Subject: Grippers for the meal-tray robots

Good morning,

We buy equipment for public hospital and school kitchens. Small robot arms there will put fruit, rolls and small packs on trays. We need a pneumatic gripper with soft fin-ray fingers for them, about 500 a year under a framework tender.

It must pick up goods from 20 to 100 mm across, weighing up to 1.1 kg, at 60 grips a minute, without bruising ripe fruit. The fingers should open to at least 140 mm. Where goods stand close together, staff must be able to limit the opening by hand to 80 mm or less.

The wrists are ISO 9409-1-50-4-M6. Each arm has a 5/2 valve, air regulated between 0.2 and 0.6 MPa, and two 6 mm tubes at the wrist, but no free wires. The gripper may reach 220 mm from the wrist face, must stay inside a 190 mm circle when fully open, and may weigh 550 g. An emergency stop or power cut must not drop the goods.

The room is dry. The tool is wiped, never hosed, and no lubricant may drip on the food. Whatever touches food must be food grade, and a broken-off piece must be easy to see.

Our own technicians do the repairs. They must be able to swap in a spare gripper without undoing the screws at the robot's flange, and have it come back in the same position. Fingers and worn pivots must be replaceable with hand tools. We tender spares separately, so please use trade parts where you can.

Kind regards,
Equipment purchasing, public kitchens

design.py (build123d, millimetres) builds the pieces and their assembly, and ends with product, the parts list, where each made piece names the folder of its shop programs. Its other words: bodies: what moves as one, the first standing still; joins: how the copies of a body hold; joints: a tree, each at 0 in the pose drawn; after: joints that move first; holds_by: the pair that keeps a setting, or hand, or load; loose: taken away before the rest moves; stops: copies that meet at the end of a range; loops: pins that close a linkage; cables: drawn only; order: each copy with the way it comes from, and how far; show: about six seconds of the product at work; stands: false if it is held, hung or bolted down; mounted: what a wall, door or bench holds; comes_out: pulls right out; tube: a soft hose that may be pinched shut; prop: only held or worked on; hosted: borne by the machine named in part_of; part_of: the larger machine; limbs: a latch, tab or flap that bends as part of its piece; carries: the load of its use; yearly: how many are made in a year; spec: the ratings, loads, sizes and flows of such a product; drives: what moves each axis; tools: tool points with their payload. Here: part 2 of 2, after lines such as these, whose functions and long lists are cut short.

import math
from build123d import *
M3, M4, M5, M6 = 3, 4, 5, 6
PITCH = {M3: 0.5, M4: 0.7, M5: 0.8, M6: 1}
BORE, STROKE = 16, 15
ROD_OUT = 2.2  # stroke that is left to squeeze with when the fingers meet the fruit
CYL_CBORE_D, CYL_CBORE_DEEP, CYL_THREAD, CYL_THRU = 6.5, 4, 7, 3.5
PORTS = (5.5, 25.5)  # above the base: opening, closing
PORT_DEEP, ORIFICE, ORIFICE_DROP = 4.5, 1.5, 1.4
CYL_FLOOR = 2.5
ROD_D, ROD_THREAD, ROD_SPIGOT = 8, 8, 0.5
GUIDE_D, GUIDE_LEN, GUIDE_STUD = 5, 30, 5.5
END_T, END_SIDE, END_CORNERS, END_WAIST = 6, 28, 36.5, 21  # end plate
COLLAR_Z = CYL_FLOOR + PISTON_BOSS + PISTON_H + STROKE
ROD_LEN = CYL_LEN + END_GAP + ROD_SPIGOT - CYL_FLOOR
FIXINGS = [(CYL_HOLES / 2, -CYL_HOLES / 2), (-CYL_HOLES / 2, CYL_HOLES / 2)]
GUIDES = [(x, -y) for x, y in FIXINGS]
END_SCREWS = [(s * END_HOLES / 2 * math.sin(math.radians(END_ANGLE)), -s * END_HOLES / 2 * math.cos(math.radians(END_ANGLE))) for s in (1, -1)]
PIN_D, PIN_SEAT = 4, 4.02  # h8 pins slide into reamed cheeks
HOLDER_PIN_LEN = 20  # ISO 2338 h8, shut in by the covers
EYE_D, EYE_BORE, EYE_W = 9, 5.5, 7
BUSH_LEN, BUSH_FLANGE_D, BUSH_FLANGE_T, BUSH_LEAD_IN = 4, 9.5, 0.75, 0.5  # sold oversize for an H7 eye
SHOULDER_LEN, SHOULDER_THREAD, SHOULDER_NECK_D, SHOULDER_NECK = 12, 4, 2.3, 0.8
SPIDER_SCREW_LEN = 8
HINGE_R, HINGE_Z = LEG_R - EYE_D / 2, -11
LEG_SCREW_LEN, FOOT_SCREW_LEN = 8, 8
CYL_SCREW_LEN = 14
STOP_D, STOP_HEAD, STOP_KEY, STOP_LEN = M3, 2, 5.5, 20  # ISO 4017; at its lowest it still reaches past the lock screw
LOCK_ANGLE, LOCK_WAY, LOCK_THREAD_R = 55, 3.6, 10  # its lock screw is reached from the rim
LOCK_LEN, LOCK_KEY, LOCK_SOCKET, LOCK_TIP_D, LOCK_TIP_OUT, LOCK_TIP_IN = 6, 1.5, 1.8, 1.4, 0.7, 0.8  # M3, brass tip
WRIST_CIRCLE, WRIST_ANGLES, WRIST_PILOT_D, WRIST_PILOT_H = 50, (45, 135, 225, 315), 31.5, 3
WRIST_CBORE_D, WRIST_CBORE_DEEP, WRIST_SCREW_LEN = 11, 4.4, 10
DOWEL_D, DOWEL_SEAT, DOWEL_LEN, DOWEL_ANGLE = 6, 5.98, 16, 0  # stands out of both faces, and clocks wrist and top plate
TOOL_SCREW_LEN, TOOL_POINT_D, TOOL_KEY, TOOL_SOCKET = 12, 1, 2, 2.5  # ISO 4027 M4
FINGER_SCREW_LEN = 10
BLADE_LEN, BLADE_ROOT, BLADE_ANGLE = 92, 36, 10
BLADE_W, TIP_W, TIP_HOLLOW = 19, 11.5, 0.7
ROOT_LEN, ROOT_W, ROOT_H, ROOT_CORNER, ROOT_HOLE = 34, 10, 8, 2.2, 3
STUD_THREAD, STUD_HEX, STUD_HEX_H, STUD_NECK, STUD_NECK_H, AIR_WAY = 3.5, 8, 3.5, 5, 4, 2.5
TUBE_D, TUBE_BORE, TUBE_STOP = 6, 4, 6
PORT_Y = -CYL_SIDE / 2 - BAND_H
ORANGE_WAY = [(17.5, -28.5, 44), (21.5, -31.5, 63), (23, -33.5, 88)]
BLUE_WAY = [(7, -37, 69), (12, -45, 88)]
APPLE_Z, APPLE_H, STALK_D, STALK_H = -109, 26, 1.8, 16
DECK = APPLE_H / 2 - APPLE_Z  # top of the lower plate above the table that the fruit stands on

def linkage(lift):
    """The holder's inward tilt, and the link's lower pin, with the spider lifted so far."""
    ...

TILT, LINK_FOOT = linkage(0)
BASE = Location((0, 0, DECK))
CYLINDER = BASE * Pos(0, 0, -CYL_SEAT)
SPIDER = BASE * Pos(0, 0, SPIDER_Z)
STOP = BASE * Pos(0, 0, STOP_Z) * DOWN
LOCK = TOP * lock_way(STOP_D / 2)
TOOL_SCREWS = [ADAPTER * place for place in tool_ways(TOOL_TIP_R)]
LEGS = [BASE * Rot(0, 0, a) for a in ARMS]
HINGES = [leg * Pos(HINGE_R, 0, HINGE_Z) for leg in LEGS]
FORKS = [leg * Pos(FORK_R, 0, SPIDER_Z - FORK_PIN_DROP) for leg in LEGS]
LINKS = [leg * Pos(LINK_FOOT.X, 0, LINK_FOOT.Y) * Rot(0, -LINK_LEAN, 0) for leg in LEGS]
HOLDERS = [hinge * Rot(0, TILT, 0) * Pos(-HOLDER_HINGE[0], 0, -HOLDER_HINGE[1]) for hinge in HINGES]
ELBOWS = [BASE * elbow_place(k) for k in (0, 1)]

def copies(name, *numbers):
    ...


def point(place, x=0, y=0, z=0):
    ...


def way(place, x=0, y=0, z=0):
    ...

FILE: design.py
def thread(d, start, end, male=False):
    return {"male": male, "d": d, "pitch": PITCH[d], "from": list(start), "to": list(end)}


def turn(advance, d):
    """The degrees that take a screw so far."""
    return round(360 * advance / PITCH[d])


def milled(folder):
    return {"folder": folder, "material": "aluminium 6061-T6", "finish": "aluminium"}


def part_of_unit(unit, material, finish, grams, **more):
    return {"bought": unit, "material": material, "finish": finish, "grams": grams, **more}


def standard(name):
    return {"bought": name, "material": "stainless steel 304", "finish": "stainless steel"}


AIR_CYLINDER = "guided compact air cylinder 16 x 15, double acting, 10 bar (TACQ16x15)"
ELBOW = "miniature blue push-in elbow for 6 mm tube, M5 stud, swivelling, 10 bar"
LOCK_SCREW = "stainless set screw with brass tip M3 x 6, socket 1.5"
TUBE = "polyurethane air tube 6 x 4, 10 bar"
FINGERS = (1, 2, 3)
CYLINDER_FIXED = ["Cylinder body-1", "Cylinder collar-1", "Rod seal-1", "Collar gasket-1", "Snap ring-1"]
CYLINDER_MOVING = ["Piston rod-1", "Piston seal-1", "End plate-1", "Rod screw-1", "Guide rod-1", "Guide rod-2"]
OPEN, SHUT = STROKE - ROD_OUT, -ROD_OUT
SWING = [round(TILT - linkage(lift)[0], 2) for lift in (SHUT, OPEN)]
SETTING = [0, turn(OPEN, STOP_D)]  # of the opening stop: from the top plate down to the spider
PRESSURE, TOP_PRESSURE = 0.5, 0.6  # MPa
PULL_AREA = math.pi * (BORE**2 - ROD_D**2) / 4
PAYLOAD = 1.1  # kg
FLEX, FLEX_ROOT = 12, 5  # degrees that a finger gives, 18 mm at its tip; its bend begins in the first opening
PINCH = -1.2  # stroke at which the fruit is squeezed
PINCH_FLEX = round((linkage(PINCH)[0] - TILT) * (HINGE_Z - APPLE_Z) / (point(HOLDERS[0], z=-FLEX_ROOT)[2] - DECK - APPLE_Z), 1)


def leg_bushes(n):
    return copies("Pivot bush", 2 * n - 1, 2 * n)


def link_bushes(n):
    return copies("Pivot bush", 2 * n + 5, 2 * n + 6, 2 * n + 11, 2 * n + 12)


def finger_screws(n):
    return copies("Finger screw", *range(4 * n - 3, 4 * n + 1))


def bushed(eye, bushes, place):
    """The bushes are pressed into an eye from both sides, on the bench."""
    return {"group": eye, "steps": [{"put": [eye]}] + [{"put": [b], "from": way(place, y=s), "travel": 10} for b, s in zip(bushes, (-1, 1, -1, 1))]}


def frame_steps(n):
    leg = LEGS[n - 1]
    return [bushed(f"Leg-{n}", leg_bushes(n), leg),
            {"put": [f"@Leg-{n}"], "from": way(leg, x=1), "travel": 30},
            {"put": [f"Foot screw-{n}"], "from": way(leg, x=1), "travel": 15}]


def linkage_steps(n):
    leg, holder = LEGS[n - 1], HOLDERS[n - 1]
    return [bushed(f"Link-{n}", link_bushes(n), leg),
            {"put": [f"@Link-{n}"], "from": [0, 0, -1], "travel": 60},
            {"put": [f"Fork screw-{n}"], "from": way(leg, y=-1), "travel": 20},
            {"put": [f"Holder core-{n}"], "from": way(holder, z=-1), "travel": 20},
            {"put": copies("Holder pin", n, n + 3), "from": way(leg, y=1), "travel": 22},
            {"put": [f"Finger-{n}"], "path": [way(holder, z=-ROOT_H - 1), way(leg, x=40)]},
            {"put": [f"Right cover-{n}"], "from": way(leg, y=-1), "travel": 5},
            {"put": finger_screws(n)[:2], "from": way(leg, y=-1), "travel": 12},
            {"put": [f"Left cover-{n}"], "from": way(leg, y=1), "travel": 5},
            {"put": finger_screws(n)[2:], "from": way(leg, y=1), "travel": 12}]


# The 15 mm stroke swings each finger 42 degrees: the circle between the tips opens from 7 mm to 156 mm.
product = {
    "name": "Three-finger pneumatic fin-ray gripper",
    "yearly": 500,
    "part_of": "robot arm",
    "stands": False,
    "mounted": ["Wrist adapter-1"],
    "pieces": {
        "Wrist adapter": milled("wrist_adapter"),
        "Top plate": milled("top_plate"),
        "Leg": milled("leg"),
        "Lower plate": milled("lower_plate"),
        "Spider": milled("spider"),
        "Link": milled("link"),
        "Holder core": milled("holder_core"),
        "Left cover": milled("left_cover"),
        "Right cover": milled("right_cover"),
        # Food-grade polyurethane of 95 Shore A, with a flexural modulus of 60 MPa: a softer one lets the smallest goods slip.
        "Finger": {"folder": "finger", "material": "TPU", "finish": "#0f4299 plastic"},
        "Pivot bush": {"bought": f"flanged plain bush {PIN_D} x {EYE_BORE} x {BUSH_LEN}, flange {BUSH_FLANGE_D}, blue plastic", "material": "filled pa6 with solid lubricant",
                       "finish": "#0f4299 plastic", "grams": 0.12},
        "Cylinder body": part_of_unit(AIR_CYLINDER, "aluminium", "aluminium", 42, threads=[
            *[thread(M4, (x, y, CYL_CBORE_DEEP), (x, y, CYL_CBORE_DEEP + CYL_THREAD)) for x, y in FIXINGS],
            *[thread(M5, (0, PORT_Y, z), (0, PORT_Y + PORT_DEEP, z)) for z in PORTS]]),
        "Cylinder collar": part_of_unit(AIR_CYLINDER, "aluminium", "aluminium", 2.6),
        "Rod seal": part_of_unit(AIR_CYLINDER, "rubber NBR", "black rubber", 0.1),
        "Collar gasket": part_of_unit(AIR_CYLINDER, "rubber NBR", "black rubber", 0.1),
        "Snap ring": part_of_unit(AIR_CYLINDER, "spring steel", "blackened steel", 0.7),
        "Piston rod": part_of_unit(AIR_CYLINDER, "stainless steel", "stainless steel", 14.5, threads=[thread(M4, (0, 0, ROD_LEN), (0, 0, ROD_LEN - ROD_THREAD))]),
        "Piston seal": part_of_unit(AIR_CYLINDER, "rubber NBR", "black rubber", 0.1),
        "End plate": part_of_unit(AIR_CYLINDER, "aluminium", "aluminium", 8.5, threads=[
            thread(d, (x, y, END_T), (x, y, 0)) for d, holes in ((M3, END_SCREWS), (M4, GUIDES)) for x, y in holes]),
        "Rod screw": part_of_unit(AIR_CYLINDER, "stainless steel", "stainless steel", 1.3, threads=[thread(M4, (0, 0, 0), (0, 0, -ROD_THREAD), True)]),
        "Guide rod": part_of_unit(AIR_CYLINDER, "stainless steel", "stainless steel", 5.2, threads=[thread(M4, (0, 0, 0), (0, 0, GUIDE_STUD), True)]),
        "Elbow stud": part_of_unit(ELBOW, "brass", "nickel", 2.3, threads=[thread(M5, (0, 0, 0), (0, 0, -STUD_THREAD), True)]),
        "Elbow washer": part_of_unit(ELBOW, "rubber NBR", "black rubber", 0.05),
        "Elbow body": part_of_unit(ELBOW, "pbt", "#0f4299 plastic", 1.8),
        "Elbow ring": part_of_unit(ELBOW, "stainless steel", "blackened steel", 0.4),
        "Elbow collet": part_of_unit(ELBOW, "stainless spring steel 301", "stainless steel", 0.1, flexible=True),
        "Elbow button": part_of_unit(ELBOW, "pom", "#0f4299 plastic", 0.2),
        "Orange tube": {"bought": TUBE, "material": "TPU", "finish": "#ff4010 plastic", "tube": TUBE_D, "grams": 1.6},
        "Blue tube": {"bought": TUBE, "material": "TPU", "finish": "#0550e8 plastic", "tube": TUBE_D, "grams": 1.2},
        "Finger screw": standard(f"ISO4762 M3x{FINGER_SCREW_LEN}"),
        "Foot screw": standard(f"ISO4762 M3x{FOOT_SCREW_LEN}"),
        "Spider screw": standard(f"ISO4762 M3x{SPIDER_SCREW_LEN}"),
        "Tool screw": {**standard(f"set screw with cone point ISO 4027 M4x{TOOL_SCREW_LEN}"), "grams": 0.9,
                       "threads": [thread(M4, (0, 0, (M4 - TOOL_POINT_D) / 2), (0, 0, TOOL_SCREW_LEN), True)]},
        "Stop screw": standard(f"ISO4017 M{STOP_D}x{STOP_LEN}"),
        "Lock screw": part_of_unit(LOCK_SCREW, "stainless steel", "stainless steel", 0.2, threads=[thread(M3, (0, 0, LOCK_TIP_OUT), (0, 0, LOCK_LEN), True)]),
        "Lock tip": part_of_unit(LOCK_SCREW, "brass", "brass", 0.02),
        "Leg screw": standard(f"ISO10642 M4x{LEG_SCREW_LEN}"),
        "Cylinder screw": standard(f"ISO10642 M4x{CYL_SCREW_LEN}"),
        "Wrist screw": {**standard(f"low head socket cap screw DIN 7984 M6x{WRIST_SCREW_LEN}"), "hosted": True, "grams": 4.3,
                        "threads": [thread(M6, (0, 0, 0), (0, 0, -WRIST_SCREW_LEN), True)]},
        "Fork screw": {**standard(f"low head shoulder screw {PIN_D} h8 x {SHOULDER_LEN}, M3"), "grams": 1.8,
                       "threads": [thread(M3, (0, 0, -SHOULDER_NECK), (0, 0, -SHOULDER_THREAD), True)]},
        "Holder pin": standard(f"ISO2338 {PIN_D}x{HOLDER_PIN_LEN}"),  # tolerance h8
        "Wrist dowel": standard(f"ISO2338 {DOWEL_D}x{DOWEL_LEN}"),
        "Apple": {"bought": "crab apple", "material": "fruit", "finish": "#d93a32 plastic", "grams": 15, "prop": True},
    },
    "bodies": {
        "frame": ["Wrist adapter-1", "Top plate-1", "Lower plate-1", *copies("Leg", *FINGERS), *CYLINDER_FIXED],
        "spider": ["Spider-1", *CYLINDER_MOVING, *copies("Spider screw", 1, 2), *copies("Fork screw", *FINGERS)],
        **{f"link {n}": [f"Link-{n}", *link_bushes(n)] for n in FINGERS},
        **{f"finger {n}": [f"Holder core-{n}", f"Left cover-{n}", f"Right cover-{n}", f"Finger-{n}", *copies("Holder pin", n, n + 3), *finger_screws(n)] for n in FINGERS},
        "stop": ["Stop screw-1"],
        "lock": ["Lock screw-1", "Lock tip-1"],
        "fruit": ["Apple-1"],
    },
    "joins": [
        ["Wrist dowel-1", "Wrist adapter-1", "press"],
        *[[bush, f"Leg-{n}", "press"] for n in FINGERS for bush in leg_bushes(n)],
        *[[bush, f"Link-{n}", "press"] for n in FINGERS for bush in link_bushes(n)],
        *[[f"Elbow {name}-{n}", f"Elbow body-{n}", "press"] for name in ("ring", "collet") for n in (1, 2)],  # the ring traps the collet
        ["Orange tube-1", "Elbow collet-1", "clamp"],
        ["Blue tube-1", "Elbow collet-2", "clamp"],
    ],
    "joints": [
        {"name": "stroke", "type": "slide", "on": "frame", "moves": "spider", "at": point(SPIDER), "axis": [0, 0, 1], "range": [SHUT, OPEN]},
        *[{"name": f"finger hinge {n}", "type": "hinge", "on": "frame", "moves": f"finger {n}", "at": point(HINGES[n - 1]), "axis": way(LEGS[n - 1], y=-1), "range": SWING} for n in FINGERS],
        *[{"name": f"link pivot {n}", "type": "hinge", "on": "spider", "moves": f"link {n}", "at": point(FORKS[n - 1]), "axis": way(LEGS[n - 1], y=-1)} for n in FINGERS],
        # To set a smaller opening: vent, slacken the lock screw, turn the stop down with a 5.5 mm spanner, lock. 18 turns down leave an opening of 67 mm.
        {"name": "lock", "type": "screw", "on": "frame", "moves": "lock", "at": point(LOCK), "axis": way(LOCK, z=1), "pitch": PITCH[M3],
         "range": [0, turn(LOCK_THREAD_R - STOP_D / 2, M3)], "comes_out": True},
        {"name": "opening", "type": "screw", "on": "frame", "moves": "stop", "at": point(STOP), "axis": way(STOP, z=1), "pitch": PITCH[STOP_D],
         "range": SETTING, "after": {"lock": 180}, "holds_by": ["Lock tip-1", "Stop screw-1"]},
        # The fruit lies free on the table
        {"name": "fruit", "type": "slide", "on": "frame", "moves": "fruit", "at": point(BASE, z=APPLE_Z), "axis": [0, 0, -1], "range": [0, APPLE_H], "loose": True},
    ],
    "loops": [{"between": [f"link {n}", f"finger {n}"], "at": point(LINKS[n - 1]), "axis": way(LEGS[n - 1], y=-1)} for n in FINGERS],
    "stops": [{"joint": "stroke", "at": SHUT, "between": ["Piston rod-1", "Cylinder body-1"]},
              {"joint": "stroke", "at": OPEN, "between": ["Spider-1", "Stop screw-1"]},
              {"joint": "opening", "at": SETTING[0], "between": ["Stop screw-1", "Top plate-1"]},
              {"joint": "opening", "at": SETTING[1], "between": ["Stop screw-1", "Spider-1"]},
              {"joint": "lock", "at": 0, "between": ["Lock tip-1", "Stop screw-1"]}],
    "limbs": [{"name": f"finger flex {n}", "of": f"Finger-{n}", "box": [[-BLADE_ROOT, -BLADE_W, -BLADE_LEN - 1], [BLADE_ROOT, BLADE_W, -FLEX_ROOT]],
               "at": point(HOLDERS[n - 1], z=-FLEX_ROOT), "axis": way(LEGS[n - 1], y=-1), "range": [0, FLEX]} for n in FINGERS],
    "drives": [{"joint": "stroke", "by": ["Cylinder body-1", "Piston rod-1"], "rated": round(PRESSURE * PULL_AREA), "peak": round(TOP_PRESSURE * PULL_AREA), "speed": 300, "brake": False}],
    "tools": [{"on": "Finger-1", "at": point(BASE, z=APPLE_Z), "payload_kg": PAYLOAD}],
    # Supply: compressed air at 0.2 to 0.6 MPa, 3 l/min, from the robot's regulator and 5/2 valve; the tool has no electrics.
    # Blue tube: upper elbow, rod side, closes the fingers (75 N at 0.5 MPa). Orange tube: lower elbow, opens them (100 N).
    # The valve is to rest on the blue tube, so that a stop or a loss of power keeps the grip; a loss of air lets go.
    # Its exhaust throttles are set to 300 mm/s at most. The tubes run on up the arm; they end here above the adapter
    "cables": [],
    # All fixing screws go in with medium thread locker; the pivots stay dry. The elbows go in on the bench, where a spanner has room.
    "order": [
        {"put": ["Lower plate-1"]},
        {"group": "cylinder", "steps": [
            {"put": CYLINDER_FIXED + CYLINDER_MOVING},
            *[{"put": [f"Elbow {name}-{n}" for name in ("stud", "washer", "body", "ring", "collet", "button")], "from": [0, -1, 0], "travel": 20} for n in (1, 2)]]},
        {"put": ["@cylinder"], "from": [0, 0, 1], "travel": 10},
        {"put": copies("Cylinder screw", 1, 2), "from": [0, 0, -1], "travel": 20},
        *[step for n in FINGERS for step in frame_steps(n)],
        {"put": ["Spider-1"], "from": [0, 0, 1], "travel": 35},
        {"put": copies("Spider screw", 1, 2), "from": [0, 0, 1], "travel": 30},
        {"group": "top", "steps": [
            {"put": ["Top plate-1"]},
            {"put": ["Stop screw-1"], "from": [0, 0, -1], "travel": 18},
            {"put": ["Lock screw-1", "Lock tip-1"], "from": way(LOCK, z=1), "travel": 30}]},
        {"put": ["@top"], "from": [0, 0, 1], "travel": 30},
        {"put": copies("Leg screw", *FINGERS), "from": [0, 0, 1], "travel": 15},
        *[step for n in FINGERS for step in linkage_steps(n)],
        # The adapter is screwed to the wrist first. The finished gripper is pushed into it and locked from the rim; three turns back on each tool screw free it.
        {"group": "adapter", "steps": [
            {"put": ["Wrist adapter-1"]},
            {"put": ["Wrist dowel-1"], "from": [0, 0, -1], "travel": 15},
            {"put": copies("Wrist screw", 1, 2, 3, 4), "from": [0, 0, -1], "travel": 18}]},
        {"put": ["@adapter"], "from": [0, 0, 1], "travel": 25},
        *[{"put": [f"Tool screw-{n}"], "from": way(place, z=1), "travel": 25} for n, place in enumerate(TOOL_SCREWS, 1)],
        {"put": ["Orange tube-1"], "from": way(ELBOWS[0], y=1), "travel": 20},
        {"put": ["Blue tube-1"], "from": way(ELBOWS[1], y=1), "travel": 20},
        {"put": ["Apple-1"], "path": [[0, 0, 60], [0, -80, 0]]},
    ],
    "show": [
        {"move": {"stroke": OPEN}, "seconds": 1.2},
        {"move": {"stroke": 0}, "seconds": 1.2},
        {"move": {"stroke": PINCH, **{f"finger flex {n}": PINCH_FLEX for n in FINGERS}}, "seconds": 0.7},
        {"move": {"stroke": 0, **{f"finger flex {n}": 0 for n in FINGERS}}, "seconds": 0.5},
        {"move": {"stroke": OPEN}, "seconds": 0.8},
        {"move": {"stroke": 0}, "seconds": 0.9},
        {"move": {"stroke": PINCH, **{f"finger flex {n}": PINCH_FLEX for n in FINGERS}}, "seconds": 0.7},
    ],
    "carries": [{"on": copies("Finger", *FINGERS), "newtons": round(PAYLOAD * 9.81, 1)}],
    "spec": {
        "grams": 470,
        "mates": [["Wrist adapter-1", f"PCD {WRIST_CIRCLE}"]],
        # At 0.5 MPa each hinge gets 470 to 530 N mm, about 5 N at the tip.
        "work": [{"drive": "stroke", "by": "fluid", "out": "finger hinge 1", "travel": 40, "newtons": 450, "rated": round(PRESSURE * PULL_AREA)}],
        "loads": [{"in": "Cylinder body-1", "bar": 10 * TOP_PRESSURE}],
        "flows": [{"of": "air", "bar": 10 * TOP_PRESSURE, "in": point(BASE, *ORANGE_WAY[-2]), "out": point(CYLINDER, y=-BORE / 2 + 1.5, z=CYL_FLOOR + 1.5), "bore": 1},
                  {"of": "air", "bar": 10 * TOP_PRESSURE, "in": point(BASE, *BLUE_WAY[-2]), "out": point(CYLINDER, y=-BORE / 2 + 2, z=COLLAR_Z - 2), "bore": 1}],
    },
}
